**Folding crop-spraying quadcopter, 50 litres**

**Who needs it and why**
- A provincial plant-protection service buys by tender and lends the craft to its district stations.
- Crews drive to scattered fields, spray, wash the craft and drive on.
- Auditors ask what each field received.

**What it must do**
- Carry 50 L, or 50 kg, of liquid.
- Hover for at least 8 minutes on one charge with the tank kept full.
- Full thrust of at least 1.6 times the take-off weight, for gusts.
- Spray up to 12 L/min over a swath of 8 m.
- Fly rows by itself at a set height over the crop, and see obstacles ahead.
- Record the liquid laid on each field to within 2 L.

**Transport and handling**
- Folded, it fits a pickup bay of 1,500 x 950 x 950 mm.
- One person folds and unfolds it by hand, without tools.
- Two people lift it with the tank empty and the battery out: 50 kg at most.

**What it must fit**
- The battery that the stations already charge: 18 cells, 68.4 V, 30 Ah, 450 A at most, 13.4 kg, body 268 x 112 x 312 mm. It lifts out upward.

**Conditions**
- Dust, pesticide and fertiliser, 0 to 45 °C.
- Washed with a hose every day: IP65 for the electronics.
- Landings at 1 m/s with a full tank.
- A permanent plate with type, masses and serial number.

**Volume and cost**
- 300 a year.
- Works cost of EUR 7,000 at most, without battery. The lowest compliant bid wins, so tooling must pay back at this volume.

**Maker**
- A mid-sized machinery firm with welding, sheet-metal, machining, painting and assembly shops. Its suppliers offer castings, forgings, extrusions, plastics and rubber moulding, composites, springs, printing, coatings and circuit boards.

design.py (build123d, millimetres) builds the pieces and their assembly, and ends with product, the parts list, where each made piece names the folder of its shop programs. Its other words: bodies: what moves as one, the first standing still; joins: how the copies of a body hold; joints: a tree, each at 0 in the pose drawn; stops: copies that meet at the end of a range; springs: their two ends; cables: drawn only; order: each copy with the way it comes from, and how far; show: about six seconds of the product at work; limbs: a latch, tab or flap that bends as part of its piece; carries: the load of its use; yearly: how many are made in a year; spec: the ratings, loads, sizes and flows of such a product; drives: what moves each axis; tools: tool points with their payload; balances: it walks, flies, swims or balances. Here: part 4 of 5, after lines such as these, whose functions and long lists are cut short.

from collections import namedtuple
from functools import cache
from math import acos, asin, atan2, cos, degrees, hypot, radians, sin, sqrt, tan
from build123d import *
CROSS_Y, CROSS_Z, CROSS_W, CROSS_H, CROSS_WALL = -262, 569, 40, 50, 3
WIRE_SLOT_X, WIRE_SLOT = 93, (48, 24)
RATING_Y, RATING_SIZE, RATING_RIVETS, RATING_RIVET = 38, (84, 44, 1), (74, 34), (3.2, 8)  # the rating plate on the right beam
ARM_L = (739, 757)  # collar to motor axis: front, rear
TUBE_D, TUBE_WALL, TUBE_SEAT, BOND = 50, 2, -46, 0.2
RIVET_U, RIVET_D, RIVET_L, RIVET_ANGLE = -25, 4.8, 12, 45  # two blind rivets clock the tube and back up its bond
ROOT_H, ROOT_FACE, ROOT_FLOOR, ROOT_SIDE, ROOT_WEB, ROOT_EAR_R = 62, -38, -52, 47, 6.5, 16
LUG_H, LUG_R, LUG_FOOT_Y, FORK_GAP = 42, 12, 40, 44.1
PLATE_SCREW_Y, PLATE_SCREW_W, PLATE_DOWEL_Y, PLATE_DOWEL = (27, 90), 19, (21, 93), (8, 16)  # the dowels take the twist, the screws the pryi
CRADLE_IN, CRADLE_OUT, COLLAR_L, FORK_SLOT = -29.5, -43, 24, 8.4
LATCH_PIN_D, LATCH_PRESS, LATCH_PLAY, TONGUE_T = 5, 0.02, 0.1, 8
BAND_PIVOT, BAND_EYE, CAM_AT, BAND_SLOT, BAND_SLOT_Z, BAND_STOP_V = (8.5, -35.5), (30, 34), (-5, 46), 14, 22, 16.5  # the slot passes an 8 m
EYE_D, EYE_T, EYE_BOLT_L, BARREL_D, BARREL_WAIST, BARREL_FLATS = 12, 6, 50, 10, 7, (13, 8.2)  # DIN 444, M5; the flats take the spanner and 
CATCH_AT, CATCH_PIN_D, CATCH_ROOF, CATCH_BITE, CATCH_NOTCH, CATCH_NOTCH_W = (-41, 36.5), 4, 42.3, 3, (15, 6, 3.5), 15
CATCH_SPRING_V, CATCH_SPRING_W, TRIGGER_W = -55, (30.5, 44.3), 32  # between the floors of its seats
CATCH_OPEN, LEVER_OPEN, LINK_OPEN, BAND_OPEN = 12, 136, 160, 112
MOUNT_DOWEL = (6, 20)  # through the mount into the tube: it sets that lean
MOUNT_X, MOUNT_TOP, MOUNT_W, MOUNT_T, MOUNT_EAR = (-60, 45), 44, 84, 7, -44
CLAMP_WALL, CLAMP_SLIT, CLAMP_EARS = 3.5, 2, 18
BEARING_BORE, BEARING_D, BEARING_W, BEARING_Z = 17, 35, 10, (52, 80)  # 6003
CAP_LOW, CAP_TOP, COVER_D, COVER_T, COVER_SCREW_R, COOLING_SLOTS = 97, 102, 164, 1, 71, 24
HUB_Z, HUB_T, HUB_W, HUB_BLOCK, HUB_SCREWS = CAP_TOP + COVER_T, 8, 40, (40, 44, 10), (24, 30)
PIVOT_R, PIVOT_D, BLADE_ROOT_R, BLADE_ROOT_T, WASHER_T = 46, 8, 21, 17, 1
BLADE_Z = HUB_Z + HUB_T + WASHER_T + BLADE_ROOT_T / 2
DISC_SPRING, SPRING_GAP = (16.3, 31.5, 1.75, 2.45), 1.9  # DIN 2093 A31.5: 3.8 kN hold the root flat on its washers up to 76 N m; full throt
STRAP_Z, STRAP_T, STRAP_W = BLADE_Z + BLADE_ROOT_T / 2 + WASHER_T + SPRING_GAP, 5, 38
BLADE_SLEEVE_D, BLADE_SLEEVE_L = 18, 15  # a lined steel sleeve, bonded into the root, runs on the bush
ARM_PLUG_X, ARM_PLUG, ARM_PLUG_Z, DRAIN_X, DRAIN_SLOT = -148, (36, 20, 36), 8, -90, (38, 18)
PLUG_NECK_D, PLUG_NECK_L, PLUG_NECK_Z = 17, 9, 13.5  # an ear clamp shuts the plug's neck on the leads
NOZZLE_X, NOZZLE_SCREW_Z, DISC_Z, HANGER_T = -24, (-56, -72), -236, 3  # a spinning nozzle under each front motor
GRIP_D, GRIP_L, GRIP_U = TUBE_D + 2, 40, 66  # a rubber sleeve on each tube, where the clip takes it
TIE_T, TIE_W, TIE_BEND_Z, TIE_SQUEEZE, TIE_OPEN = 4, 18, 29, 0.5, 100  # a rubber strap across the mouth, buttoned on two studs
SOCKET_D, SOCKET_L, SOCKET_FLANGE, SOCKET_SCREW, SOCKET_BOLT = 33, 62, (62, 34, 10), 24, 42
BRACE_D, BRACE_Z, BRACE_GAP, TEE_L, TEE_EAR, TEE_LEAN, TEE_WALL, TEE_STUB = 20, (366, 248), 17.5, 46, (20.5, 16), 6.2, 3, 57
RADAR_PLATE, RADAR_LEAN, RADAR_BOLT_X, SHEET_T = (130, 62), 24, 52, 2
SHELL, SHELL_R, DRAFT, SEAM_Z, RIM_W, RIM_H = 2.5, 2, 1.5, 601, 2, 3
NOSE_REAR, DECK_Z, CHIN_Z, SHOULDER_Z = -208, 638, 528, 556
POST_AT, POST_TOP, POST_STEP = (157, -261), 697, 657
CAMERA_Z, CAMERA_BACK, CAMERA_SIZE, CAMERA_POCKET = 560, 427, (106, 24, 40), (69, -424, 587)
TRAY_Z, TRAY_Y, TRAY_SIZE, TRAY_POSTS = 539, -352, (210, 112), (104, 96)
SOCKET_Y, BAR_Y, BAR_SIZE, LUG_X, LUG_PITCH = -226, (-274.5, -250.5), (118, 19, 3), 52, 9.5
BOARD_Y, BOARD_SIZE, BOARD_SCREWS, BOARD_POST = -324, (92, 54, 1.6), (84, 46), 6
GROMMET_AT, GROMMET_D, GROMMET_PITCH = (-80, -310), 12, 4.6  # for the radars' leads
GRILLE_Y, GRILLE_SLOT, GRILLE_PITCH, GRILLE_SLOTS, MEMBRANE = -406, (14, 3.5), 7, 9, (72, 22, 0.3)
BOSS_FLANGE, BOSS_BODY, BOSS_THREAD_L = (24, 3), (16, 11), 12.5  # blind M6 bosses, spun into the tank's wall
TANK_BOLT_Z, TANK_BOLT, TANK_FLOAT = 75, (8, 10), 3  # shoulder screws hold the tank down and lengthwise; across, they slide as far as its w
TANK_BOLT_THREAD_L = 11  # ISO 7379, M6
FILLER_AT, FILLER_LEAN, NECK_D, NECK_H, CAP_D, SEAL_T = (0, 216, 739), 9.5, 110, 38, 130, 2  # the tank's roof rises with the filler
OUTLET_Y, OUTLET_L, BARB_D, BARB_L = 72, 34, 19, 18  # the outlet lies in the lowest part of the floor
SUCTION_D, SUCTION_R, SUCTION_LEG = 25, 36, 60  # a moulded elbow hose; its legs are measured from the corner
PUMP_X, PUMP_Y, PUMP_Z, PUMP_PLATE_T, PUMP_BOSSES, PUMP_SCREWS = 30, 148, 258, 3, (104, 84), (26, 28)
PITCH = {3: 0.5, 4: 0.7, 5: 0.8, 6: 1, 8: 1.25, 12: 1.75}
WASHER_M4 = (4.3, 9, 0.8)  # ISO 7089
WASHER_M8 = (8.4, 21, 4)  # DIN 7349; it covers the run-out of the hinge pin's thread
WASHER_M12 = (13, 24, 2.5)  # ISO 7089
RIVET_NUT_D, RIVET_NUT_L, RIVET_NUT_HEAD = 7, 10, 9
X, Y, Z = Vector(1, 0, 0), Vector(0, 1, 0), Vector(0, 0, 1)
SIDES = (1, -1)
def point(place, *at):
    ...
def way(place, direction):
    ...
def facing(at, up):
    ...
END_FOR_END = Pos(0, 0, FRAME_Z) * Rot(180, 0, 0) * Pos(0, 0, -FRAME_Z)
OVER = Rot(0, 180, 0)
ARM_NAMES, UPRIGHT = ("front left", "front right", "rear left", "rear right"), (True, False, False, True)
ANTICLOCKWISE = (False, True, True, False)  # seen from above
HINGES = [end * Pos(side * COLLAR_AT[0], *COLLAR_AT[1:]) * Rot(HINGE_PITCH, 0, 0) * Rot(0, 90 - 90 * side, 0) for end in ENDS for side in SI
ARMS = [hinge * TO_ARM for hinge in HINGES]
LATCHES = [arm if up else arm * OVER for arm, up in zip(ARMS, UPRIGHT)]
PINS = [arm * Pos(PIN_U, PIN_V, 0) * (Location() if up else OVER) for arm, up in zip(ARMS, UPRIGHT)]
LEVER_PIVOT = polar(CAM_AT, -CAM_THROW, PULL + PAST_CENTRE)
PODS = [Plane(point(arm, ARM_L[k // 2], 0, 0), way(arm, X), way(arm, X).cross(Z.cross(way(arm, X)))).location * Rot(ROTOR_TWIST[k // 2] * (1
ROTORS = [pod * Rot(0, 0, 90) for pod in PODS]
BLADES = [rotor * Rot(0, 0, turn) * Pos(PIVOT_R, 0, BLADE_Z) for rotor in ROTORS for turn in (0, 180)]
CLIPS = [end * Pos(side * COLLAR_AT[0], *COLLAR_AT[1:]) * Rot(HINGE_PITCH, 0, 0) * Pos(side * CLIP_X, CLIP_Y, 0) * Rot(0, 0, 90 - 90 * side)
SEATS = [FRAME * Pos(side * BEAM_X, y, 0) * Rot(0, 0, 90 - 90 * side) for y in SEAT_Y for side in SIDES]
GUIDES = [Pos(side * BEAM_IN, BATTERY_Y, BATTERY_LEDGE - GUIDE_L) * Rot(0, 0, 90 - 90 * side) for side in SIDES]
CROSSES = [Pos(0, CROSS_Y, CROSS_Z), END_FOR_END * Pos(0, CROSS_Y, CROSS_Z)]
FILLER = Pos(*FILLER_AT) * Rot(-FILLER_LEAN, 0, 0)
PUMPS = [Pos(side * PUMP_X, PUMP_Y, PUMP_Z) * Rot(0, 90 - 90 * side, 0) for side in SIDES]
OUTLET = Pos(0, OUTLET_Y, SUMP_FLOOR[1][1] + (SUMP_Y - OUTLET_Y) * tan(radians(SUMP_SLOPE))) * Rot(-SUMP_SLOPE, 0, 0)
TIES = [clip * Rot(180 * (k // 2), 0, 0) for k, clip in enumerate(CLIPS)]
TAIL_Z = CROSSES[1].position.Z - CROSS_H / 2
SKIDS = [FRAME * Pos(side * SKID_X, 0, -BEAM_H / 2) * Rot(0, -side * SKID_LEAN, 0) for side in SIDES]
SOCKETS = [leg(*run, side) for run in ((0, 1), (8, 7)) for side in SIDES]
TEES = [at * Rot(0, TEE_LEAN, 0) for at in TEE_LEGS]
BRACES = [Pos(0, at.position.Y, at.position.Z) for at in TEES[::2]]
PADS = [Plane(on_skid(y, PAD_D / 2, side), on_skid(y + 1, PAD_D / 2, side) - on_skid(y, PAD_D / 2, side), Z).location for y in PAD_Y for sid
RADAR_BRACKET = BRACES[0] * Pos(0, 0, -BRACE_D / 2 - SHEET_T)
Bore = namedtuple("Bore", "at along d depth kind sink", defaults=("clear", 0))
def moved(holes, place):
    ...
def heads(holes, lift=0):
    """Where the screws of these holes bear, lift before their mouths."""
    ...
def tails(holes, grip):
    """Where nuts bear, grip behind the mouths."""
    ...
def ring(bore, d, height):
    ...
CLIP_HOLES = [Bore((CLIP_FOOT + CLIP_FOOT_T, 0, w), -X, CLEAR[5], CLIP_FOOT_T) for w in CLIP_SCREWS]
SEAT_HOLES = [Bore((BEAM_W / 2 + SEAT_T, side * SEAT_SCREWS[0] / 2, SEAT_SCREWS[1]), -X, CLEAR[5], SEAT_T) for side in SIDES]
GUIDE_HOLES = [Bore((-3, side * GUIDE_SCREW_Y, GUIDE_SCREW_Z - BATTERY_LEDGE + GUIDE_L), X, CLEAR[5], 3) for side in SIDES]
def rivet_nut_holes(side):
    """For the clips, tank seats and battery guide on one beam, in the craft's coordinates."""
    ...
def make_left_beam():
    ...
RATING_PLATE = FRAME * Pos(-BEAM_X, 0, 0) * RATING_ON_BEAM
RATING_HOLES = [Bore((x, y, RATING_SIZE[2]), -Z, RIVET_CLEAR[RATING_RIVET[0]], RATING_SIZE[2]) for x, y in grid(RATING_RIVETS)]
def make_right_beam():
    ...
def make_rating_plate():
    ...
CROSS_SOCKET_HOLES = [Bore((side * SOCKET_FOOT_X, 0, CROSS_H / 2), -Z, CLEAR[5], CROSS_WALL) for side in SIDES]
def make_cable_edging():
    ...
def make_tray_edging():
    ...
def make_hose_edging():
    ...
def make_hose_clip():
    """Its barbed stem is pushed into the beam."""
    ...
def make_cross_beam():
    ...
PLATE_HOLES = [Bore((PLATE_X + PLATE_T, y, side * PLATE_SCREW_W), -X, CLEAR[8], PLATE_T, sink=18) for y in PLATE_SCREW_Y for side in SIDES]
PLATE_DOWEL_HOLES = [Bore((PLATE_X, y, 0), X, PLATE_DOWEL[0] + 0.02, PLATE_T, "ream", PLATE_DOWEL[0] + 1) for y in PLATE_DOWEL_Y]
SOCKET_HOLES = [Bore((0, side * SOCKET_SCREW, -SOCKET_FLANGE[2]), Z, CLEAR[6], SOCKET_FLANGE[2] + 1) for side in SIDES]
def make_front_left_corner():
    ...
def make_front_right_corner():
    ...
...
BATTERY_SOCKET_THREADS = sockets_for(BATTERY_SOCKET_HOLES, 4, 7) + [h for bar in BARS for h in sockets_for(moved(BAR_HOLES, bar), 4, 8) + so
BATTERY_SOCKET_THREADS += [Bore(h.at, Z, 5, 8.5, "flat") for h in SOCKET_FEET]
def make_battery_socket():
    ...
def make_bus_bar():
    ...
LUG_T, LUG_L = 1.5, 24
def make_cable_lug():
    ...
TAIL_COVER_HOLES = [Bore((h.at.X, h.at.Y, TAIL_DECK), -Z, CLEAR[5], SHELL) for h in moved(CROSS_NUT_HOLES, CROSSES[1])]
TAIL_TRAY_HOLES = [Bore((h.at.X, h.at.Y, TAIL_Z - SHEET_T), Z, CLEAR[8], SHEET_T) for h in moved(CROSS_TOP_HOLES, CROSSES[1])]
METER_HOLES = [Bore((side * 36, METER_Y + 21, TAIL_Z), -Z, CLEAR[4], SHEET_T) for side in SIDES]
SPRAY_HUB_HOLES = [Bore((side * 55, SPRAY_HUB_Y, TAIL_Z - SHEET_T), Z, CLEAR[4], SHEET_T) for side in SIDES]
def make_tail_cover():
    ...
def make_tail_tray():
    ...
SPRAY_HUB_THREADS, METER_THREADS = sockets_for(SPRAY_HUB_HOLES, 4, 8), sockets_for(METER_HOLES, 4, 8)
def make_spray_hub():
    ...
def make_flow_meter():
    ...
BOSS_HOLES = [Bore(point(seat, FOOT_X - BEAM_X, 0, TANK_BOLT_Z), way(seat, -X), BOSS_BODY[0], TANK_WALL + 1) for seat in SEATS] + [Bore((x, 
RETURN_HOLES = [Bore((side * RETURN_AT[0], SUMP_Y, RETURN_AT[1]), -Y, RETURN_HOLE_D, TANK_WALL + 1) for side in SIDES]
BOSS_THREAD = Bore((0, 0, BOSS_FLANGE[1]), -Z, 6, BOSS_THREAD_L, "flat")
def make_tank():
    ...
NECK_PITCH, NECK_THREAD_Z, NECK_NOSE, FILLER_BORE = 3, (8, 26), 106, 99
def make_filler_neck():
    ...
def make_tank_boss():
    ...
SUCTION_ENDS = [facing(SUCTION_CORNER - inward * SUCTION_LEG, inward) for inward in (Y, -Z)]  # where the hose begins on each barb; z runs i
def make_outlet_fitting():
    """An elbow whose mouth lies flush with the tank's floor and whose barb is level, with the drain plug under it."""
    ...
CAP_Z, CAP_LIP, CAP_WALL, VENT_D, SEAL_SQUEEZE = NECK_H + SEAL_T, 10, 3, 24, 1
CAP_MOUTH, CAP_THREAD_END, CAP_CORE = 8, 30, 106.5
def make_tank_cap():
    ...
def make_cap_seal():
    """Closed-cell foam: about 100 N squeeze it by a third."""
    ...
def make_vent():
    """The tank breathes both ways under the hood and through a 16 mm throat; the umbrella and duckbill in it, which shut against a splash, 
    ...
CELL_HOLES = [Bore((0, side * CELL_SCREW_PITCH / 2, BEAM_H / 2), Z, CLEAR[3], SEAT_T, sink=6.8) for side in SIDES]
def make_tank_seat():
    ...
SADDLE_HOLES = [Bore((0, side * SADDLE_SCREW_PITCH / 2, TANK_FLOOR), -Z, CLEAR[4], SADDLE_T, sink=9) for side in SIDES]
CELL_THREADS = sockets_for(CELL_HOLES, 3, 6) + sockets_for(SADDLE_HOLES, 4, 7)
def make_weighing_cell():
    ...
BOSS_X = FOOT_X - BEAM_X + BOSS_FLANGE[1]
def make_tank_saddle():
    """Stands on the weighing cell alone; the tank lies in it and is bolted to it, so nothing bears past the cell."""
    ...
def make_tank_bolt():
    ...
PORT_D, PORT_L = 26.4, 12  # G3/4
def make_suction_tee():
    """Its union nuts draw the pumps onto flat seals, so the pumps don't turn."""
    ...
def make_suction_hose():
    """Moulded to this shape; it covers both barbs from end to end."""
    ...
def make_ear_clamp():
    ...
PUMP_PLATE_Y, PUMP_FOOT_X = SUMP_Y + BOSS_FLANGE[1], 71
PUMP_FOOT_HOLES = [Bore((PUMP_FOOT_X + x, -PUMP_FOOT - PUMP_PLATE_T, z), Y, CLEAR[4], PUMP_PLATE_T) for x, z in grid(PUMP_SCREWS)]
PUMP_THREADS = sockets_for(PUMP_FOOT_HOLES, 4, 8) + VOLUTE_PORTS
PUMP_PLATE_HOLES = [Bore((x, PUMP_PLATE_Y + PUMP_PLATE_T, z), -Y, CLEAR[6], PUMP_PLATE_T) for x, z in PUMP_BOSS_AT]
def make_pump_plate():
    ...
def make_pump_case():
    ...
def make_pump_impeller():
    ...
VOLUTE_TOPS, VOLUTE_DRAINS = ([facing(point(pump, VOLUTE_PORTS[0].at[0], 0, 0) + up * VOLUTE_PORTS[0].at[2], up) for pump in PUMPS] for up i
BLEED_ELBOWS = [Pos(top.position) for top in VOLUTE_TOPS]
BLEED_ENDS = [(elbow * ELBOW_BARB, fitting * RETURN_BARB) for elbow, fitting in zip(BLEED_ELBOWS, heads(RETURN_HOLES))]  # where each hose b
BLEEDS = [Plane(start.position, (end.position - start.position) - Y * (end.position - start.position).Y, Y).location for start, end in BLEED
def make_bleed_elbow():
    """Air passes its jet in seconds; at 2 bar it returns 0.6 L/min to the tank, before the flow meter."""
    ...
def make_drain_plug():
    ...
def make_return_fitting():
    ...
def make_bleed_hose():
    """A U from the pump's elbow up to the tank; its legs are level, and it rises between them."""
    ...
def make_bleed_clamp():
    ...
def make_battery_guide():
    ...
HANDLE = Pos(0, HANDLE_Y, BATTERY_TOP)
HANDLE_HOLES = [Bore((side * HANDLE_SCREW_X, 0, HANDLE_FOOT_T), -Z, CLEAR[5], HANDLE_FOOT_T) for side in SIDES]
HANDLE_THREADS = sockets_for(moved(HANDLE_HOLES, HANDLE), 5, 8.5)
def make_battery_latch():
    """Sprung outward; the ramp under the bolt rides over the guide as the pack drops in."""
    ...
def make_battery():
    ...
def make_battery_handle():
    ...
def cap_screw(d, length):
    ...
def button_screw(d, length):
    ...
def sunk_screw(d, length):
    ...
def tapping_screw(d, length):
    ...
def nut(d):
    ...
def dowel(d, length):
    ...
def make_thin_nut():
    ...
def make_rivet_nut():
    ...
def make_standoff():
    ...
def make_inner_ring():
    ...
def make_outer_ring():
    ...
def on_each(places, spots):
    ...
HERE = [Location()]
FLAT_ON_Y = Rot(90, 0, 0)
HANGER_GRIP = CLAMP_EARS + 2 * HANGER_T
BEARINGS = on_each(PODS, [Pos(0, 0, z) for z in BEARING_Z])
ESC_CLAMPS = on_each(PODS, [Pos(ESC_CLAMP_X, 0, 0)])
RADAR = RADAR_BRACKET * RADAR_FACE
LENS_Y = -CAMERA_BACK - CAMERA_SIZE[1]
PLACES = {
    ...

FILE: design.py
    "Hinge screw": on_each(HINGES, heads(PLATE_HOLES)), "Hinge dowel": on_each(HINGES, tails(PLATE_DOWEL_HOLES, -PLATE_DOWEL[1] / 2)),
    "Hinge bush": on_each(PINS, [turn * Pos(0, 0, LUG_H / 2) for turn in (Location(), OVER)]),
    "Lead guide": HINGES, "Root bushing": on_each(ARMS, [facing((ROOT_FLOOR, 0, 0), X)]), "Tube sleeve": on_each(ARMS, [facing((GRIP_U - GRIP_L / 2, 0, 0), X)]),
    "Hinge washer": on_each(PINS, [OVER * Pos(0, 0, ROOT_H / 2)]),
    "Hinge nut": on_each(PINS, [OVER * Pos(0, 0, ROOT_H / 2 + WASHER_M8[2])]),
    "Latch link": on_each(LATCHES, [LINK]), "Latch barrel": on_each(LATCHES, [LINK * Pos(LINK_L, 0, 0)]), "Band liner": on_each(LATCHES, [Plane((0, 0, 0), -Y, X).location]),
    "Link nut": on_each(LATCHES, [LINK * Plane((LINK_L + BARREL_WAIST / 2, 0, 0), Y, X).location]), "Link thin nut": on_each(LATCHES, [LINK * Plane((LINK_L - BARREL_WAIST / 2, 0, 0), Y, -X).location]),

    "Latch pin": on_each(LATCHES, [facing((-COLLAR_L / 2, *at), X) for at in (BAND_PIVOT, LEVER_PIVOT)]), "Catch pin": on_each(LATCHES, [facing((-COLLAR_L / 2, *CATCH_AT), X)]),
    "Catch spring": on_each(LATCHES, [Pos(0, CATCH_SPRING_V, CATCH_SPRING_W[0])]),
    "Clip liner": on_each(CLIPS, [FLAT_ON_Y]), "Clip screw": on_each(CLIPS, heads(CLIP_HOLES)), "Clip strap": TIES,
    "Tube rivet": on_each(ARMS, heads(RIVET_HOLES)), "Tube edging": on_each(PODS[:2], [Pos(DRAIN_X, 0, 0)]), "Mount dowel": on_each(PODS, tails([MOUNT_DOWEL_HOLE], 0)),
    "Mount screw": on_each(PODS, heads(MOUNT_PINCH[0])), "Motor screw": on_each(PODS, heads(FOOT_CLEAR)),
    "Controller screw": on_each(ESC_CLAMPS, heads(ESC_HOLES)), "Pinch screw": on_each(ESC_CLAMPS, heads(ESC_PINCH[0])),
    "Plug screw": on_each(PODS, heads(ARM_PLUG_HOLES)), "Plug clamp": on_each(PODS, [facing((PLUG_MOUTH + 1, 0, PLUG_NECK_Z), X)]),
    "Stator screw": on_each(PODS, heads(STATOR_HOLES)),
    "Bearing spacer": on_each(PODS, [Pos(0, 0, BEARING_Z[0] + BEARING_W)]),
    "Motor cover": on_each(ROTORS, [Pos(0, 0, CAP_TOP)]), "Cover screw": on_each(ROTORS, [Pos(*at, HUB_Z) for at in COVER_SCREWS]),
    "Blade hub": on_each(ROTORS, [Pos(0, 0, HUB_Z)]), "Hub screw": on_each(ROTORS, heads(moved(HUB_CLEAR, Pos(0, 0, HUB_Z)))),
    "Shaft washer": on_each(ROTORS, [Pos(0, 0, HUB_Z + HUB_BLOCK[2])]),
    "Shaft nut": on_each(ROTORS, [Pos(0, 0, HUB_Z + HUB_BLOCK[2] + WASHER_M12[2])]),  # a lock nut that clamps the bearings' inner rings; the hub's four screws carry the torque
    "Anticlockwise blade": [at for n, at in enumerate(BLADES) if ANTICLOCKWISE[n // 2]], "Clockwise blade": [at for n, at in enumerate(BLADES) if not ANTICLOCKWISE[n // 2]],
    "Friction washer": on_each(BLADES, [Pos(0, 0, -BLADE_ROOT_T / 2 - WASHER_T), Pos(0, 0, BLADE_ROOT_T / 2)]), "Blade sleeve": on_each(BLADES, [Pos(0, 0, -BLADE_SLEEVE_L / 2)]),
    "Blade bush": on_each(BLADES, [Pos(0, 0, -BLADE_ROOT_T / 2 - WASHER_T)]), "Disc spring": on_each(BLADES, [Pos(0, 0, BLADE_ROOT_T / 2 + WASHER_T)]),
    "Blade strap": on_each(ROTORS, [Pos(0, 0, STRAP_Z)]), "Blade bolt": on_each(BLADES, [Pos(0, 0, STRAP_Z + STRAP_T - BLADE_Z)]),
    "Guard sleeve": on_each(PODS, tails(BOWL_HOLES[1::2], 0)),
    "Guard washer": on_each(PODS, tails([h._replace(along=-h.along) for h in BOWL_HOLES[1::2]], 0)), "Guard screw": on_each(PODS, heads(BOWL_HOLES[1::2], WASHER_M4[2])),
    "Nozzle hanger": on_each(PODS[:2], [Pos(0, y, 0) * FLAT_ON_Y for y in (-CLAMP_EARS / 2, CLAMP_EARS / 2 + HANGER_T)]),
    "Hanger bolt": on_each(PODS[:2], heads(HANGER_HOLES, HANGER_T)), "Hanger nut": on_each(PODS[:2], tails(HANGER_HOLES, HANGER_GRIP - HANGER_T)),
    "Spray disc": on_each(PODS[:2], [Pos(NOZZLE_X, 0, 0)]),
    "Socket screw": on_each(SOCKETS, heads(SOCKET_HOLES)), "Leg bolt": on_each(SOCKETS, heads(SOCKET_BOLT_HOLES)), "Leg nut": on_each(SOCKETS, tails(SOCKET_BOLT_HOLES, SOCKET_D + 2)),
    "Foot pad": on_each(PADS, [Location(), Rot(180, 0, 0)]), "Pad screw": on_each(PADS, heads(PAD_HOLES)), "Pad nut": on_each(PADS, tails(PAD_HOLES, 2 * PAD_HOLES[0].depth)),
    "Brace cap": TEES, "Tee screw": on_each(TEES, heads(TEE_HOLES)),
    "Radar bolt": on_each(BRACES[:1], heads(RADAR_BOLT_HOLES)), "Radar nut": on_each(BRACES[:1], tails(RADAR_BOLT_HOLES, BRACE_D + SHEET_T)),
    "Radar screw": heads(moved(TERRAIN_HOLES, RADAR_BRACKET) + moved(OBSTACLE_HOLES, RADAR)),
    "Nose screw": heads(NOSE_FLOOR_HOLES), "Lid screw": heads(LID_HOLES), "Tray screw": heads(TRAY_HOLES), "Camera screw": heads(CAMERA_HOLES),
    "Camera lens": [facing((0, LENS_Y - 8.5, CAMERA_Z - 5), -Y)], "Headlamp": [facing((side * 34, LENS_Y + 2, CAMERA_Z - 2), -Y) for side in SIDES],
    "Unit screw": heads(sum(UNIT_HOLES.values(), [])), "Standoff": [Pos(*h.at[:2], TRAY_Z) for h in BOARD_HOLES], "Board screw": heads(BOARD_HOLES),
    "Grommet": [Pos(*GROMMET_AT, z) for z in (CHIN_Z, TRAY_Z)], "Cable seal": [Pos(side * WIRE_SLOT_X, CROSS_Y, FLOOR_Z) * Rot(0, 0, 90 - 90 * side) for side in SIDES], "Aerial screw": heads(AERIAL_HOLES),
    "Antenna": [Pos(side * POST_AT[0], POST_AT[1], POST_TOP - SHELL) for side in SIDES],
    "Battery socket screw": heads(BATTERY_SOCKET_HOLES), "Socket foot screw": on_each(CROSSES[:1], tails(CROSS_SOCKET_HOLES, CROSS_WALL)), "Terminal screw": on_each(BARS, heads(TERMINAL_HOLES)),
    "Cable lug": on_each(BARS, [Pos(h.at) * Rot(0, 0, 180 * (h.at[0] == -LUG_X)) for h in BAR_HOLES]), "Lug screw": on_each(BARS, heads(BAR_HOLES, LUG_T)),
    "Tail cover screw": heads(TAIL_COVER_HOLES), "Tail tray screw": heads(TAIL_TRAY_HOLES), "Tail unit screw": heads(SPRAY_HUB_HOLES + METER_HOLES),
    "Seat screw": on_each(SEATS, heads(SEAT_HOLES)), "Cell screw": on_each(SEATS, heads(CELL_HOLES)), "Saddle screw": on_each(SEATS, heads(SADDLE_HOLES)),
    "Tank boss": heads(BOSS_HOLES), "Tank bolt": on_each(SEATS, [facing((BOSS_X, 0, TANK_BOLT_Z), X)]), "Ear clamp": on_each(SUCTION_ENDS, [Pos(0, 0, 4)]),
    "Bleed elbow": BLEED_ELBOWS, "Drain plug": VOLUTE_DRAINS, "Return fitting": heads(RETURN_HOLES), "Bleed hose": BLEEDS, "Bleed clamp": on_each(sum(BLEED_ENDS, ()), [Pos(0, 0, 2)]),
    "Pump screw": on_each(PUMPS, heads(PUMP_FOOT_HOLES)), "Pump plate screw": heads(PUMP_PLATE_HOLES),
    "Guide screw": on_each(GUIDES, heads(GUIDE_HOLES)), "Handle screw": heads(moved(HANDLE_HOLES, HANDLE)), "Plate rivet": heads(moved(RATING_HOLES, RATING_PLATE)),
    "Hinge base": HINGES, "Arm root": ARMS, "Hinge pin": PINS, "Latch band": LATCHES, "Latch lever": LATCHES, "Latch catch": LATCHES, "Stowage clip": CLIPS,
    "Arm plug": PODS, "Motor mount": PODS, "Controller clamp": ESC_CLAMPS, "Speed controller": PODS, "Motor guard": PODS,
    "Motor base": PODS, "Motor stator": PODS, "Bearing outer ring": BEARINGS, "Bearing inner ring": BEARINGS, "Motor shaft": ROTORS, "Magnet ring": ROTORS, "Rotor cap": ROTORS,
    "Nozzle body": PODS[:2], "Skid": SKIDS, "Leg socket": SOCKETS, "Brace tee": TEES, "Bus bar": BARS, "Tank seat": SEATS, "Weighing cell": SEATS, "Tank saddle": SEATS, "Battery guide": GUIDES,
    "Pump case": PUMPS, "Pump impeller": on_each(PUMPS, [Rot(0, 90, 0)]),
}

if __name__ == "__main__":
    assembly = Compound(children=[
        *[at * make_left_beam() for at in PLACES["Left beam"]],  # Left beam
        *[at * make_right_beam() for at in PLACES["Right beam"]],  # Right beam
        *[at * make_cross_beam() for at in PLACES["Cross beam"]],  # Cross beam
        *[at * make_rivet_nut() for at in PLACES["Rivet nut"]],  # Rivet nut
        *[at * make_plate_rivet() for at in PLACES["Plate rivet"]],  # Plate rivet
        *[at * make_cable_edging() for at in PLACES["Cable edging"]],  # Cable edging
        *[at * make_tray_edging() for at in PLACES["Tray edging"]],  # Tray edging
        *[at * make_hose_edging() for at in PLACES["Hose edging"]],  # Hose edging
        *[at * make_hose_clip() for at in PLACES["Hose clip"]],  # Hose clip
        *[at * make_hinge_base() for at in PLACES["Hinge base"]],  # Hinge base
        *[at * make_hinge_bush() for at in PLACES["Hinge bush"]],  # Hinge bush
        *[at * make_lead_guide() for at in PLACES["Lead guide"]],  # Lead guide
        *[at * make_arm_root() for at in PLACES["Arm root"]],  # Arm root
        *[at * make_root_bushing() for at in PLACES["Root bushing"]],  # Root bushing
        *[at * make_hinge_pin() for at in PLACES["Hinge pin"]],  # Hinge pin
        *[at * make_latch_band() for at in PLACES["Latch band"]],  # Latch band
        *[at * make_band_liner() for at in PLACES["Band liner"]],  # Band liner
        *[at * make_latch_link() for at in PLACES["Latch link"]],  # Latch link
        *[at * make_latch_barrel() for at in PLACES["Latch barrel"]],  # Latch barrel
        *[at * make_latch_lever() for at in PLACES["Latch lever"]],  # Latch lever
        *[at * make_latch_catch() for at in PLACES["Latch catch"]],  # Latch catch
        *[at * make_catch_spring() for at in PLACES["Catch spring"]],  # Catch spring
        *[at * make_stowage_clip() for at in PLACES["Stowage clip"]],  # Stowage clip
        *[at * make_clip_liner() for at in PLACES["Clip liner"]],  # Clip liner
        *[at * make_clip_strap() for at in PLACES["Clip strap"]],  # Clip strap
        *[at * make_tube_rivet() for at in PLACES["Tube rivet"]],  # Tube rivet
        *[at * make_tube_sleeve() for at in PLACES["Tube sleeve"]],  # Tube sleeve
        *[at * make_tube_edging() for at in PLACES["Tube edging"]],  # Tube edging
        *[at * make_motor_mount() for at in PLACES["Motor mount"]],  # Motor mount
        *[at * make_controller_clamp() for at in PLACES["Controller clamp"]],  # Controller clamp
        *[at * make_speed_controller() for at in PLACES["Speed controller"]],  # Speed controller
        *[at * make_arm_plug() for at in PLACES["Arm plug"]],  # Arm plug
        *[at * make_plug_clamp() for at in PLACES["Plug clamp"]],  # Plug clamp
        *[at * make_motor_base() for at in PLACES["Motor base"]],  # Motor base
        *[at * make_motor_stator() for at in PLACES["Motor stator"]],  # Motor stator
        *[at * make_outer_ring() for at in PLACES["Bearing outer ring"]],  # Bearing outer ring
        *[at * make_inner_ring() for at in PLACES["Bearing inner ring"]],  # Bearing inner ring
        *[at * make_bearing_spacer() for at in PLACES["Bearing spacer"]],  # Bearing spacer
        *[at * make_motor_shaft() for at in PLACES["Motor shaft"]],  # Motor shaft
        *[at * make_magnet_ring() for at in PLACES["Magnet ring"]],  # Magnet ring
        *[at * make_rotor_cap() for at in PLACES["Rotor cap"]],  # Rotor cap
        *[at * make_motor_cover() for at in PLACES["Motor cover"]],  # Motor cover
        *[at * make_blade_hub() for at in PLACES["Blade hub"]],  # Blade hub
        *[at * make_blade_bush() for at in PLACES["Blade bush"]],  # Blade bush
        *[at * make_blade_sleeve() for at in PLACES["Blade sleeve"]],  # Blade sleeve
        *[at * make_friction_washer() for at in PLACES["Friction washer"]],  # Friction washer
        *[at * make_disc_spring() for at in PLACES["Disc spring"]],  # Disc spring
        *[at * make_anticlockwise_blade() for at in PLACES["Anticlockwise blade"]],  # Anticlockwise blade
        *[at * make_clockwise_blade() for at in PLACES["Clockwise blade"]],  # Clockwise blade
        *[at * make_blade_strap() for at in PLACES["Blade strap"]],  # Blade strap
        *[at * make_motor_guard() for at in PLACES["Motor guard"]],  # Motor guard
        *[at * make_guard_sleeve() for at in PLACES["Guard sleeve"]],  # Guard sleeve
        *[at * make_nozzle_hanger() for at in PLACES["Nozzle hanger"]],  # Nozzle hanger
        *[at * make_nozzle_body() for at in PLACES["Nozzle body"]],  # Nozzle body
        *[at * make_spray_disc() for at in PLACES["Spray disc"]],  # Spray disc
        *[at * make_skid() for at in PLACES["Skid"]],  # Skid
        *[at * make_leg_socket() for at in PLACES["Leg socket"]],  # Leg socket
        *[at * make_foot_pad() for at in PLACES["Foot pad"]],  # Foot pad
        *[at * make_brace_tee() for at in PLACES["Brace tee"]],  # Brace tee
        *[at * make_brace_cap() for at in PLACES["Brace cap"]],  # Brace cap
        *[at * make_camera_lens() for at in PLACES["Camera lens"]],  # Camera lens
        *[at * make_headlamp() for at in PLACES["Headlamp"]],  # Headlamp
        *[at * make_grommet() for at in PLACES["Grommet"]],  # Grommet
        *[at * make_cable_seal() for at in PLACES["Cable seal"]],  # Cable seal
        *[at * make_antenna() for at in PLACES["Antenna"]],  # Antenna
        *[at * make_bus_bar() for at in PLACES["Bus bar"]],  # Bus bar
        *[at * make_cable_lug() for at in PLACES["Cable lug"]],  # Cable lug
        *[at * make_tank_seat() for at in PLACES["Tank seat"]],  # Tank seat
        *[at * make_weighing_cell() for at in PLACES["Weighing cell"]],  # Weighing cell
        *[at * make_tank_saddle() for at in PLACES["Tank saddle"]],  # Tank saddle
        *[at * make_tank_boss() for at in PLACES["Tank boss"]],  # Tank boss
        *[at * make_tank_bolt() for at in PLACES["Tank bolt"]],  # Tank bolt
        *[at * make_ear_clamp() for at in PLACES["Ear clamp"]],  # Ear clamp
        *[at * make_pump_case() for at in PLACES["Pump case"]],  # Pump case
        *[at * make_pump_impeller() for at in PLACES["Pump impeller"]],  # Pump impeller
        *[at * make_bleed_elbow() for at in PLACES["Bleed elbow"]],  # Bleed elbow
        *[at * make_drain_plug() for at in PLACES["Drain plug"]],  # Drain plug
        *[at * make_return_fitting() for at in PLACES["Return fitting"]],  # Return fitting
        *[at * make_bleed_hose() for at in PLACES["Bleed hose"]],  # Bleed hose
        *[at * make_bleed_clamp() for at in PLACES["Bleed clamp"]],  # Bleed clamp
        *[at * make_battery_guide() for at in PLACES["Battery guide"]],  # Battery guide
        RATING_PLATE * make_rating_plate(),  # Rating plate-1
        Location() * make_front_left_corner(),  # Front left corner-1
        Location() * make_front_right_corner(),  # Front right corner-1
        END_FOR_END * make_rear_left_corner(),  # Rear left corner-1
        END_FOR_END * make_rear_right_corner(),  # Rear right corner-1
        PODS[0] * make_front_left_tube(),  # Front left tube-1
        PODS[1] * make_front_right_tube(),  # Front right tube-1
        PODS[2] * make_rear_left_tube(),  # Rear left tube-1
        PODS[3] * make_rear_right_tube(),  # Rear right tube-1
        BRACES[0] * make_front_brace(),  # Front brace-1
        BRACES[1] * make_rear_brace(),  # Rear brace-1
        RADAR_BRACKET * make_radar_bracket(),  # Radar bracket-1
        RADAR * make_obstacle_radar(),  # Obstacle radar-1
        RADAR_BRACKET * make_terrain_radar(),  # Terrain radar-1
        Location() * make_nose_tub(),  # Nose tub-1
        Pos(0, GRILLE_Y + 2, CHIN_Z + SHELL) * make_grille_membrane(),  # Grille membrane-1
        Pos(0, 0, SEAM_Z) * make_nose_gasket(),  # Nose gasket-1
        Pos(0, 0, SOCKET_FLANGE_Z) * make_socket_gasket(),  # Socket gasket-1
        Location() * make_nose_lid(),  # Nose lid-1
        Location() * make_radio_aerial(),  # Radio aerial-1
        Location() * make_camera(),  # Camera-1
        Pos(0, 0, TRAY_Z) * make_avionics_tray(),  # Avionics tray-1
        Pos(*TRAY_UNITS["Flight controller"][0], TRAY_TOP) * make_damper_pad(),  # Damper pad-1
        Pos(0, 0, DAMPER_T) * make_flight_controller(),  # Flight controller-1
        Location() * make_converter(),  # Converter-1
        Location() * make_rtk_receiver(),  # RTK receiver-1
        Location() * make_radio(),  # Radio-1
        Location() * make_fuse_block(),  # Fuse block-1

        Pos(0, BOARD_Y, TRAY_TOP + BOARD_POST) * make_hub_board(),  # Hub board-1
        Location() * make_battery_socket(),  # Battery socket-1
        Location() * make_tail_cover(),  # Tail cover-1
        Pos(0, 0, TAIL_Z - SHEET_T) * make_tail_tray(),  # Tail tray-1
        Location() * make_spray_hub(),  # Spray hub-1
        Location() * make_flow_meter(),  # Flow meter-1
        Location() * make_tank(),  # Tank-1
        FILLER * make_filler_neck(),  # Filler neck-1
        OUTLET * make_outlet_fitting(),  # Outlet fitting-1
        FILLER * make_tank_cap(),  # Tank cap-1
        FILLER * Pos(0, 0, NECK_H - SEAL_SQUEEZE) * make_cap_seal(),  # Cap seal-1
        FILLER * Pos(0, 0, CAP_Z + CAP_WALL) * make_vent(),  # Vent-1
        Location() * make_suction_tee(),  # Suction tee-1
        Location() * make_suction_hose(),  # Suction hose-1
        Pos(0, PUMP_PLATE_Y + PUMP_PLATE_T, PUMP_Z) * FLAT_ON_Y * make_pump_plate(),  # Pump plate-1
        Location() * make_battery(),  # Battery-1
        Location() * make_battery_latch(),  # Battery latch-1
        HANDLE * make_battery_handle(),  # Battery handle-1
        *[at * button_screw(8, 14) for at in PLACES["Beam screw"]],  # Beam screw
        *[at * button_screw(8, 14) for at in PLACES["Cross screw"]],  # Cross screw
        *[at * sunk_screw(8, 20) for at in PLACES["Hinge screw"]],  # Hinge screw
        *[at * dowel(*PLATE_DOWEL) for at in PLACES["Hinge dowel"]],  # Hinge dowel
        *[at * ring(*WASHER_M8) for at in PLACES["Hinge washer"]],  # Hinge washer
        *[at * nut(8) for at in PLACES["Hinge nut"]],  # Hinge nut
        *[at * dowel(5, 24) for at in PLACES["Latch pin"]],  # Latch pin
        *[at * dowel(CATCH_PIN_D, COLLAR_L) for at in PLACES["Catch pin"]],  # Catch pin
        *[at * nut(5) for at in PLACES["Link nut"]],  # Link nut
        *[at * make_thin_nut() for at in PLACES["Link thin nut"]],  # Link thin nut
        *[at * button_screw(5, 12) for at in PLACES["Clip screw"]],  # Clip screw
        *[at * cap_screw(5, 18) for at in PLACES["Mount screw"]],  # Mount screw
        *[at * dowel(*MOUNT_DOWEL) for at in PLACES["Mount dowel"]],  # Mount dowel
        *[at * cap_screw(6, 14) for at in PLACES["Motor screw"]],  # Motor screw
        *[at * cap_screw(4, 10) for at in PLACES["Controller screw"]],  # Controller screw
        *[at * cap_screw(3, 8) for at in PLACES["Plug screw"]],  # Plug screw
        *[at * cap_screw(4, 18) for at in PLACES["Pinch screw"]],  # Pinch screw
        *[at * cap_screw(4, 12) for at in PLACES["Stator screw"]],  # Stator screw
        *[at * button_screw(3, 6) for at in PLACES["Cover screw"]],  # Cover screw
        *[at * cap_screw(5, 20) for at in PLACES["Hub screw"]],  # Hub screw
        *[at * ring(*WASHER_M12) for at in PLACES["Shaft washer"]],  # Shaft washer
        *[at * nut(12) for at in PLACES["Shaft nut"]],  # Shaft nut
        *[at * button_screw(8, 35) for at in PLACES["Blade bolt"]],  # Blade bolt
        *[at * ring(*WASHER_M4) for at in PLACES["Guard washer"]],  # Guard washer
        *[at * button_screw(4, 14) for at in PLACES["Guard screw"]],  # Guard screw
        *[at * button_screw(5, 35) for at in PLACES["Hanger bolt"]],  # Hanger bolt
        *[at * nut(5) for at in PLACES["Hanger nut"]],  # Hanger nut
        *[at * cap_screw(6, 20) for at in PLACES["Socket screw"]],  # Socket screw
        *[at * cap_screw(5, 45) for at in PLACES["Leg bolt"]],  # Leg bolt
        *[at * nut(5) for at in PLACES["Leg nut"]],  # Leg nut
        *[at * cap_screw(3, 20) for at in PLACES["Pad screw"]],  # Pad screw
        *[at * nut(3) for at in PLACES["Pad nut"]],  # Pad nut
        *[at * tapping_screw(4.2, 16) for at in PLACES["Tee screw"]],  # Tee screw
        *[at * button_screw(4, 30) for at in PLACES["Radar bolt"]],  # Radar bolt
        *[at * nut(4) for at in PLACES["Radar nut"]],  # Radar nut
        *[at * button_screw(3, 6) for at in PLACES["Radar screw"]],  # Radar screw
        *[at * button_screw(4, 8) for at in PLACES["Nose screw"]],  # Nose screw
        *[at * tapping_screw(2.9, 13) for at in PLACES["Lid screw"]],  # Lid screw
        *[at * button_screw(3, 10) for at in PLACES["Aerial screw"]],  # Aerial screw
        *[at * tapping_screw(2.9, 9.5) for at in PLACES["Tray screw"]],  # Tray screw
        *[at * button_screw(3, 8) for at in PLACES["Camera screw"]],  # Camera screw
        *[at * button_screw(3, 6) for at in PLACES["Unit screw"]],  # Unit screw
        *[at * make_standoff() for at in PLACES["Standoff"]],  # Standoff
        *[at * button_screw(3, 6) for at in PLACES["Board screw"]],  # Board screw
        *[at * button_screw(4, 8) for at in PLACES["Battery socket screw"]],  # Battery socket screw
        *[at * cap_screw(5, 10) for at in PLACES["Socket foot screw"]],  # Socket foot screw
        *[at * cap_screw(5, 10) for at in PLACES["Terminal screw"]],  # Terminal screw
        *[at * cap_screw(4, 10) for at in PLACES["Lug screw"]],  # Lug screw
        *[at * button_screw(5, 12) for at in PLACES["Tail cover screw"]],  # Tail cover screw
        *[at * button_screw(8, 16) for at in PLACES["Tail tray screw"]],  # Tail tray screw
        *[at * button_screw(4, 8) for at in PLACES["Tail unit screw"]],  # Tail unit screw
        *[at * button_screw(5, 12) for at in PLACES["Seat screw"]],  # Seat screw
        *[at * sunk_screw(3, 10) for at in PLACES["Cell screw"]],  # Cell screw
        *[at * sunk_screw(4, 10) for at in PLACES["Saddle screw"]],  # Saddle screw
        *[at * button_screw(4, 10) for at in PLACES["Pump screw"]],  # Pump screw
        *[at * button_screw(6, 12) for at in PLACES["Pump plate screw"]],  # Pump plate screw
        *[at * button_screw(5, 12) for at in PLACES["Guide screw"]],  # Guide screw
        *[at * button_screw(5, 10) for at in PLACES["Handle screw"]],  # Handle screw
    ])


# ======== The product ========
def every(piece):
    return [f"{piece}-{n + 1}" for n in range(len(PLACES.get(piece, HERE)))]


def share(piece, k, parts=4):
    """The copies that belong to the k-th arm, corner or side."""
    each = len(every(piece)) // parts
    return every(piece)[k * each:(k + 1) * each]


def one(piece, k):
    return f"{piece}-{k + 1}"


def beam_nuts(k):
    return every("Rivet nut")[k * BEAM_NUTS:(k + 1) * BEAM_NUTS]


BEAM_NUTS = len(rivet_nut_holes(1))
TAIL_NUTS = every("Rivet nut")[2 * BEAM_NUTS:]


def tube(k):
    return f"{ARM_NAMES[k].capitalize()} tube-1"


def blade(k, n):
    return one("Anticlockwise blade" if ANTICLOCKWISE[k] else "Clockwise blade", k // 2 * 2 + n)


def made(material, finish):
    return {"material": material, "finish": finish}


def bought(name, finish, grams, material=None, holes=(), threads=()):
    return {"bought": name, "finish": finish, "grams": grams, **({"material": material} if material else {}), **({"threads": [*bought_threads(holes), *threads]} if holes or threads else {})}


def thread(male, d, pitch, start, end):
    return {"male": male, "d": d, "pitch": pitch, "from": list(start), "to": list(end)}


AL6061, AL6063, AL7075, AL5052, STAINLESS = "aluminium 6061-T6", "aluminium 6063-T6", "aluminium 7075-T6", "aluminium 5052-H32", "stainless steel 303"
BLACK, GRAPHITE, GREY, CARBON = "#26262a anodised aluminium", "#47484c anodised aluminium", "#a6a7aa plastic", "#1b1b1d plastic"
BLACK_PLASTIC, DARK_PLASTIC, MILKY, RED_ANODISED = "#222224 plastic", "#3a3b3e plastic", "#f6f4ee plastic", "#d42a2a anodised aluminium"
MOTOR = "frameless outrunner motor, stator and magnet ring 142 x 25, 36N42P, 50 rpm/V, 18S, 31 N m peak"
NOZZLE, PUMP = "centrifugal nozzle with brushless motor 18S 500 W, driver and anti-drip valve", "impeller pump with brushless motor 18S 150 W, 8 L/min, G3/4, with M5 vent and drain ports"
CAMERA, BATTERY = "pilot camera 12 V with video output and two 5 W headlamps, switched over CAN", "smart lithium battery 18S 68.4 V 30 Ah with protection, thermistor, latch, anti-spark switch and finger-safe sunk contacts"
PORT_PITCH = 1.814
MADE = {
    "Left beam": made(AL6061, "#8d8e92 anodised aluminium"), "Right beam": made(AL6061, "#8d8e92 anodised aluminium"), "Cross beam": made(AL6061, BLACK), "Rating plate": made(AL5052, BLACK),
    **{f"{name.capitalize()} corner": made(AL6061, GRAPHITE) for name in ARM_NAMES},
    "Hinge base": made(AL7075, GRAPHITE), "Arm root": made(AL7075, GRAPHITE), "Hinge pin": {**made("stainless steel 420", "stainless steel"), "threads": [thread(True, PIN_THREAD, PITCH[8], (0, 0, PIN_LOW), (0, 0, PIN_LOW - PIN_THREAD_L))]},
    "Latch band": made(AL7075, GRAPHITE), "Latch barrel": made(STAINLESS, "stainless steel"), "Latch lever": made(AL7075, RED_ANODISED), "Latch catch": made(AL7075, RED_ANODISED),
    "Catch spring": made("stainless steel 304", "stainless steel"), "Lead guide": made("rubber EPDM", "black rubber"),
    "Stowage clip": made("PA6-GF30", BLACK_PLASTIC), "Clip liner": made("rubber EPDM", "black rubber"), "Clip strap": made("rubber EPDM", "black rubber"), "Band liner": made("rubber EPDM", "black rubber"),
    "Motor mount": made(AL6061, BLACK), "Controller clamp": made(AL6061, GRAPHITE), "Motor guard": made("foam", "#2f2f31 plastic"),
    "Motor base": made(AL6061, BLACK), "Motor shaft": made(STAINLESS, "stainless steel"), "Bearing spacer": made(STAINLESS, "stainless steel"), "Rotor cap": made(AL6061, BLACK),
    "Motor cover": made(AL5052, "#77787c anodised aluminium"), "Blade hub": made(AL7075, GRAPHITE), "Blade strap": made(AL7075, "#8d8e92 anodised aluminium"), "Nozzle hanger": made(AL5052, BLACK),
    "Blade bush": made(STAINLESS, "stainless steel"),
    "Skid": made(AL6061, "#303032 paint"), "Leg socket": made(AL6061, GRAPHITE), "Foot pad": made("rubber EPDM", "black rubber"),
    "Brace tee": made("PA6-GF30", DARK_PLASTIC), "Brace cap": made("PA6-GF30", DARK_PLASTIC), "Radar bracket": made(AL5052, "#8d8e92 anodised aluminium"),
    "Nose tub": made("ASA", GREY), "Nose lid": made("ASA", GREY), "Nose gasket": made("foam", "grey rubber"), "Socket gasket": made("foam", "grey rubber"), "Avionics tray": made(AL5052, BLACK), "Damper pad": made("foam", "black rubber"),
    "Cable seal": made("foam", "grey rubber"), "Hub board": made("FR4", "green"), "Bus bar": made("copper", "copper"), "Tail cover": made("ASA", "#85868a plastic"), "Tail tray": made(AL5052, BLACK),
    "Tank": made("HDPE", MILKY), "Tank cap": {**made("PP", "#3d3835 plastic"), "threads": [thread(False, NECK_D, NECK_PITCH, (0, 0, CAP_MOUTH), (0, 0, CAP_THREAD_END))]}, "Cap seal": made("foam", "black rubber"),
    "Tank seat": made(AL6061, GRAPHITE), "Tank saddle": made(AL6063, GRAPHITE), "Pump plate": made(AL5052, BLACK), "Battery guide": made(AL6063, BLACK),
}
BOUGHT = {
    # The tubes' maker cuts their slots and holes to the drawing, since this shop works no carbon. A ply of glass keeps the carbon off the aluminium
    **{f"{name.capitalize()} tube": bought(f"carbon fibre tube 50 x 46, {ARM_L[k // 2] - TUBE_SEAT + MOUNT_X[1]} long, outer ply of glass, slotted and drilled for the {name} arm", CARBON, (385, 395)[k // 2], "carbon fibre")
       for k, name in enumerate(ARM_NAMES)},
    "Tube sleeve": bought(f"adhesive-lined heat-shrink rubber sleeve for a {TUBE_D} mm tube, {GRIP_L} long", "black rubber", 7, "rubber EPDM"),
    "Root bushing": bought("nylon snap bushing, 38 mm hole, 6 mm wall, 32 mm bore", BLACK_PLASTIC, 4, "PA6"),
    "Tube rivet": bought(f"sealed blind rivet {RIVET_D} x {RIVET_L}, stainless, grip 4 to 6", "stainless steel", 1.3, "stainless steel 304"),
    "Plate rivet": bought("sealed blind rivet {} x {}, aluminium, grip 2 to 3.5".format(*RATING_RIVET), "aluminium", 0.3, AL5052),
    "Latch link": bought(f"eye bolt DIN 444 LB M5 x 50, its eye reamed to {LATCH_PIN_D + LATCH_PLAY}", "stainless steel", 9, "stainless steel 304", threads=[thread(True, 5, PITCH[5], (EYE_D, 0, 0), (EYE_BOLT_L, 0, 0))]),
    "Disc spring": bought("disc spring DIN 2093 A31.5, {} x {} x {}, {} high when free".format(*DISC_SPRING), "stainless steel", 8, "stainless spring steel 301"),
    "Front brace": bought("carbon fibre tube 20 x 16, 358 long", CARBON, 62, "carbon fibre"), "Rear brace": bought("carbon fibre tube 20 x 16, 352 long", CARBON, 61, "carbon fibre"),
    "Anticlockwise blade": bought("folding carbon fibre propeller blade, 61 x 19 inch, CCW", CARBON, 250, "carbon fibre"), "Clockwise blade": bought("folding carbon fibre propeller blade, 61 x 19 inch, CW", CARBON, 250, "carbon fibre"),
    "Friction washer": bought("steel-backed PTFE thrust washer 16.2 x 40 x 1", "stainless steel", 8, "stainless steel 304"),
    "Blade sleeve": bought("wrapped bush 16 x 18 x 15, stainless steel with a PTFE lining, 140 MPa", "stainless steel", 6, "stainless steel 304"),
    "Hinge bush": bought("wrapped flanged bush 12 x 14 x 17, bronze with a PTFE lining, 140 MPa", "bronze", 7, "phosphor bronze"),
    "Hinge washer": bought("heavy washer DIN 7349, 8.4 x 21 x 4", "stainless steel", 9, "stainless steel 304"),
    "Guard sleeve": bought("spacer sleeve 4.2 x 6 x 7", "stainless steel", 1, "stainless steel 304"),
    "Cable edging": bought("rubber edging for 3 mm sheet, 130 long", "black rubber", 1, "rubber EPDM"),
    **{name: bought(f"rubber edging for 2 mm sheet, {length} long", "black rubber", 1, "rubber EPDM") for name, length in (("Tray edging", 220), ("Hose edging", 105), ("Tube edging", 95))},
    "Hose clip": bought("push-in clip for an 8 mm hose, 5 mm hole", BLACK_PLASTIC, 1, "PA6"),
    "Motor stator": bought(MOTOR, "copper", 1450), "Magnet ring": bought(MOTOR, "stainless steel", 510),
    "Bearing inner ring": {"bought": "BEARING 6003"}, "Bearing outer ring": {"bought": "BEARING 6003"},  # sealed, 2RS; balls and seals are left out
    "Speed controller": bought("FOC speed controller 18S, 80 A, 200 A peak, with current limit, PWM and CAN, potted, with position lamp", "#55565a anodised aluminium", 520, holes=ESC_THREADS),
    "Arm plug": bought("sealed keyed plug 100 V 150 A, two poles and four signal pins, with screw flange and clamping neck", BLACK_PLASTIC, 32, "PA6"),
    "Plug clamp": bought("stepless ear clamp 18.5, stainless", "stainless steel", 2, "stainless steel 304"),
    "Nozzle body": bought(NOZZLE, BLACK_PLASTIC, 230), "Spray disc": bought(NOZZLE, BLACK_PLASTIC, 90),
    "Pump case": bought(PUMP, BLACK_PLASTIC, 300, holes=PUMP_THREADS, threads=[thread(True, PORT_D, PORT_PITCH, (-PORT_L, 0, 0), (0, 0, 0))]), "Pump impeller": bought(PUMP, "white plastic", 80),
    "Filler neck": bought("spin-weld filler neck 110 x 3", MILKY, 70, "HDPE", threads=[thread(True, NECK_D, NECK_PITCH, *((0, 0, z) for z in NECK_THREAD_Z))]),
    "Outlet fitting": bought("spin-weld elbow with drain plug and 19 mm barb", MILKY, 20, "HDPE"), "Tank boss": bought(f"spin-weld boss with blind stainless insert M6, {BOSS_THREAD_L} deep", MILKY, 6, "HDPE", [BOSS_THREAD]),
    "Tank bolt": bought("shoulder screw ISO 7379 8 x 10, M6", "stainless steel", 11, "stainless steel 304", threads=[thread(True, 6, PITCH[6], (0, 0, 0), (0, 0, -TANK_BOLT_THREAD_L))]),
    "Suction hose": bought(f"moulded 90 degree elbow hose {BARB_D} x {SUCTION_D}, R{SUCTION_R}, legs {SUCTION_LEG} x {SUCTION_LEG}", "black rubber", 26, "rubber EPDM"),
    "Ear clamp": bought("stepless ear clamp 25.6, stainless", "stainless steel", 4, "stainless steel 304"),
    "Suction tee": bought("suction tee with strainer and level switch, 19 mm barb to two G3/4 unions with flat seals", BLACK_PLASTIC, 120, "PP",
                          threads=[thread(False, PORT_D, PORT_PITCH, (side * PUMP_X, PUMP_Y, PUMP_Z), (side * (PUMP_X - PORT_L), PUMP_Y, PUMP_Z)) for side in SIDES]),
    "Bleed elbow": bought("swivel elbow M5 with seal, 1 mm jet and 4 mm barb", "stainless steel", 6, "stainless steel 304", threads=[thread(True, 5, PITCH[5], (0, 0, 0), (0, 0, -5))]),
    "Drain plug": bought("screw plug M5 with seal", "stainless steel", 2, "stainless steel 304", threads=[thread(True, 5, PITCH[5], (0, 0, 0), (0, 0, -5))]),
    "Return fitting": bought("spin-weld fitting with 4 mm barb", MILKY, 2, "HDPE"), "Bleed hose": bought("hose 4 x 7, 142 long", "black rubber", 4, "rubber EPDM"),
    "Bleed clamp": bought("stepless ear clamp 8, stainless", "stainless steel", 0.6, "stainless steel 304"),
    "Flow meter": bought("two-channel ultrasonic flow meter 12 V, 2 x 10 L/min", DARK_PLASTIC, 140, holes=METER_THREADS),
    "Spray hub": bought("spray hub 18S 20 A, IP67, with two pump drivers, two fused nozzle outputs, weighing and CAN; a 30 A supply socket, 12 A nozzle sockets, each kind keyed apart", BLACK, 290, holes=SPRAY_HUB_THREADS),
    "Weighing cell": bought("tension and compression load cell 200 kg, safe to 300 kg", "stainless steel", 55, holes=CELL_THREADS), "Vent": bought("snap-in two-way breather valve, 24 mm hole, 40 L/min in at 5 mbar, opens outward at 20 mbar", BLACK_PLASTIC, 9, "PP"),
    "Obstacle radar": bought("obstacle radar 12 V 2 W, CAN", "#8b8b8f plastic", 70, holes=OBSTACLE_THREADS), "Terrain radar": bought("terrain radar 12 V 2 W, CAN", "#9a9a9e plastic", 95, holes=TERRAIN_THREADS),
    "Camera": bought(CAMERA, DARK_PLASTIC, 110, holes=CAMERA_THREADS), "Camera lens": bought(CAMERA, "#d8d8dc plastic", 1), "Headlamp": bought(CAMERA, "clear", 1),
    "Flight controller": bought("flight controller 12 V 5 W, IP67, two supply inputs, two CAN buses, PWM, two inertial units and barometer", GRAPHITE, 95),
    **{name: bought(what, BLACK, grams, holes=sockets_for(UNIT_HOLES[name], 3, 6)) for name, what, grams in (
        ("Converter", "DC converter 18S to two separate outputs of 12 V 4 A, IP67", 110), ("RTK receiver", "two-antenna RTK receiver 5 V 2 W, IP67", 45), ("Radio", "control and video radio 12 V 6 W, IP67", 35),
        ("Fuse block", "fuse block 100 V, IP67, with fuses of 5 A and 25 A", 45))},
    "Grommet": bought("sealing grommet for two 3 mm leads, 12 mm hole", "black rubber", 1, "rubber EPDM"), "Grille membrane": bought("self-adhesive vent membrane 72 x 22 on a polyester carrier, IP67", BLACK_PLASTIC, 0.5, "PET"),
    "Radio aerial": bought("dipole aerial 2.4 GHz, cased", BLACK_PLASTIC, 14, holes=AERIAL_THREADS),
    "Antenna": bought("helical RTK antenna", BLACK_PLASTIC, 22), "Cable lug": bought("tinned cable lug 10 mm2, M4", "tin", 5, "copper"),
    "Battery socket": bought("battery connector 100 V 450 A with floating blades, data pins and two metal feet", BLACK_PLASTIC, 275, holes=BATTERY_SOCKET_THREADS),
    "Battery": bought(BATTERY, "#5c5648 plastic", 13300, holes=HANDLE_THREADS), "Battery handle": bought(BATTERY, BLACK_PLASTIC, 80), "Battery latch": bought(BATTERY, BLACK_PLASTIC, 20),
    "Rivet nut": bought("countersunk blind rivet nut M5", "stainless steel", 2, "stainless steel 304", [Bore((0, 0, 0), Z, 5, RIVET_NUT_L)]),
    # Every screw that goes into metal without a lock nut is fitted with threadlocker; that is not listed as a join
    **{name: {"bought": standard, "material": "stainless steel 304", "finish": "stainless steel"} for name, standard in {
        "Beam screw": "ISO7380 M8x14", "Cross screw": "ISO7380 M8x14", "Hinge screw": "ISO10642 M8x20", "Hinge nut": "ISO7040 M8",
        "Hinge dowel": "ISO2338 8x16", "Mount dowel": "ISO2338 6x20", "Catch pin": "ISO2338 4x24", "Link nut": "ISO7040 M5", "Link thin nut": "ISO4035 M5",
        "Latch pin": "ISO2338 5x24", "Clip screw": "ISO7380 M5x12", "Mount screw": "ISO4762 M5x18", "Motor screw": "ISO4762 M6x14", "Controller screw": "ISO4762 M4x10", "Plug screw": "ISO4762 M3x8",
        "Pinch screw": "ISO4762 M4x18", "Stator screw": "ISO4762 M4x12", "Cover screw": "ISO7380 M3x6", "Hub screw": "ISO4762 M5x20", "Shaft washer": "ISO7089 M12", "Shaft nut": "ISO7040 M12",
        "Blade bolt": "ISO7380 M8x35", "Guard washer": "ISO7089 M4", "Guard screw": "ISO7380 M4x14", "Hanger bolt": "ISO7380 M5x35", "Hanger nut": "ISO7040 M5",
        "Socket screw": "ISO4762 M6x20", "Leg bolt": "ISO4762 M5x45", "Leg nut": "ISO7040 M5", "Pad screw": "ISO4762 M3x20", "Pad nut": "ISO10511 M3",
        "Tee screw": "TAPPING 4.2x16", "Radar bolt": "ISO7380 M4x30", "Radar nut": "ISO10511 M4", "Radar screw": "ISO7380 M3x6", "Nose screw": "ISO7380 M4x8",
        "Lid screw": "TAPPING 2.9x13", "Tray screw": "TAPPING 2.9x9.5", "Camera screw": "ISO7380 M3x8", "Unit screw": "ISO7380 M3x6", "Standoff": "STANDOFF M3x8",
        "Board screw": "ISO7380 M3x6", "Battery socket screw": "ISO7380 M4x8", "Socket foot screw": "ISO4762 M5x10", "Terminal screw": "ISO4762 M5x10", "Lug screw": "ISO4762 M4x10", "Tail cover screw": "ISO7380 M5x12",
        "Tail tray screw": "ISO7380 M8x16", "Tail unit screw": "ISO7380 M4x8", "Seat screw": "ISO7380 M5x12", "Cell screw": "ISO10642 M3x10", "Aerial screw": "ISO7380 M3x10",
        "Saddle screw": "ISO10642 M4x10", "Guide screw": "ISO7380 M5x12", "Handle screw": "ISO7380 M5x10", "Pump screw": "ISO7380 M4x10", "Pump plate screw": "ISO7380 M6x12",
    }.items()},
}


def joint(name, on, moves, place, axis=Z, at=(0, 0, 0), kind="hinge", **more):
    return {"name": name, "type": kind, "on": on, "moves": moves, "at": list(point(place, at)), "axis": list(way(place, axis)), **more}


def stowed(k):
    """Blades laid back along the arm, the latch and the clip's strap open."""
    arm = ARM_NAMES[k]
    return {f"{arm} rotor": STOW[k // 2], f"{arm} blade 1": 90, f"{arm} blade 2": -90, f"{arm} catch": CATCH_OPEN, f"{arm} lever": LEVER_OPEN, f"{arm} link": LINK_OPEN, f"{arm} band": BAND_OPEN,
            f"{arm} strap": TIE_OPEN}


STOW, TUCK = (-5, -35), (3, 4)  # the blades point this far outward for folding: front, rear; then they are tucked in, the outer blade a little more, to a width of 835
TIE_ROOT = (16, 0, -25.5)
bodies, joins, joints, stops, drives, springs, limbs = {"frame": []}, [], [], [], [], [], []
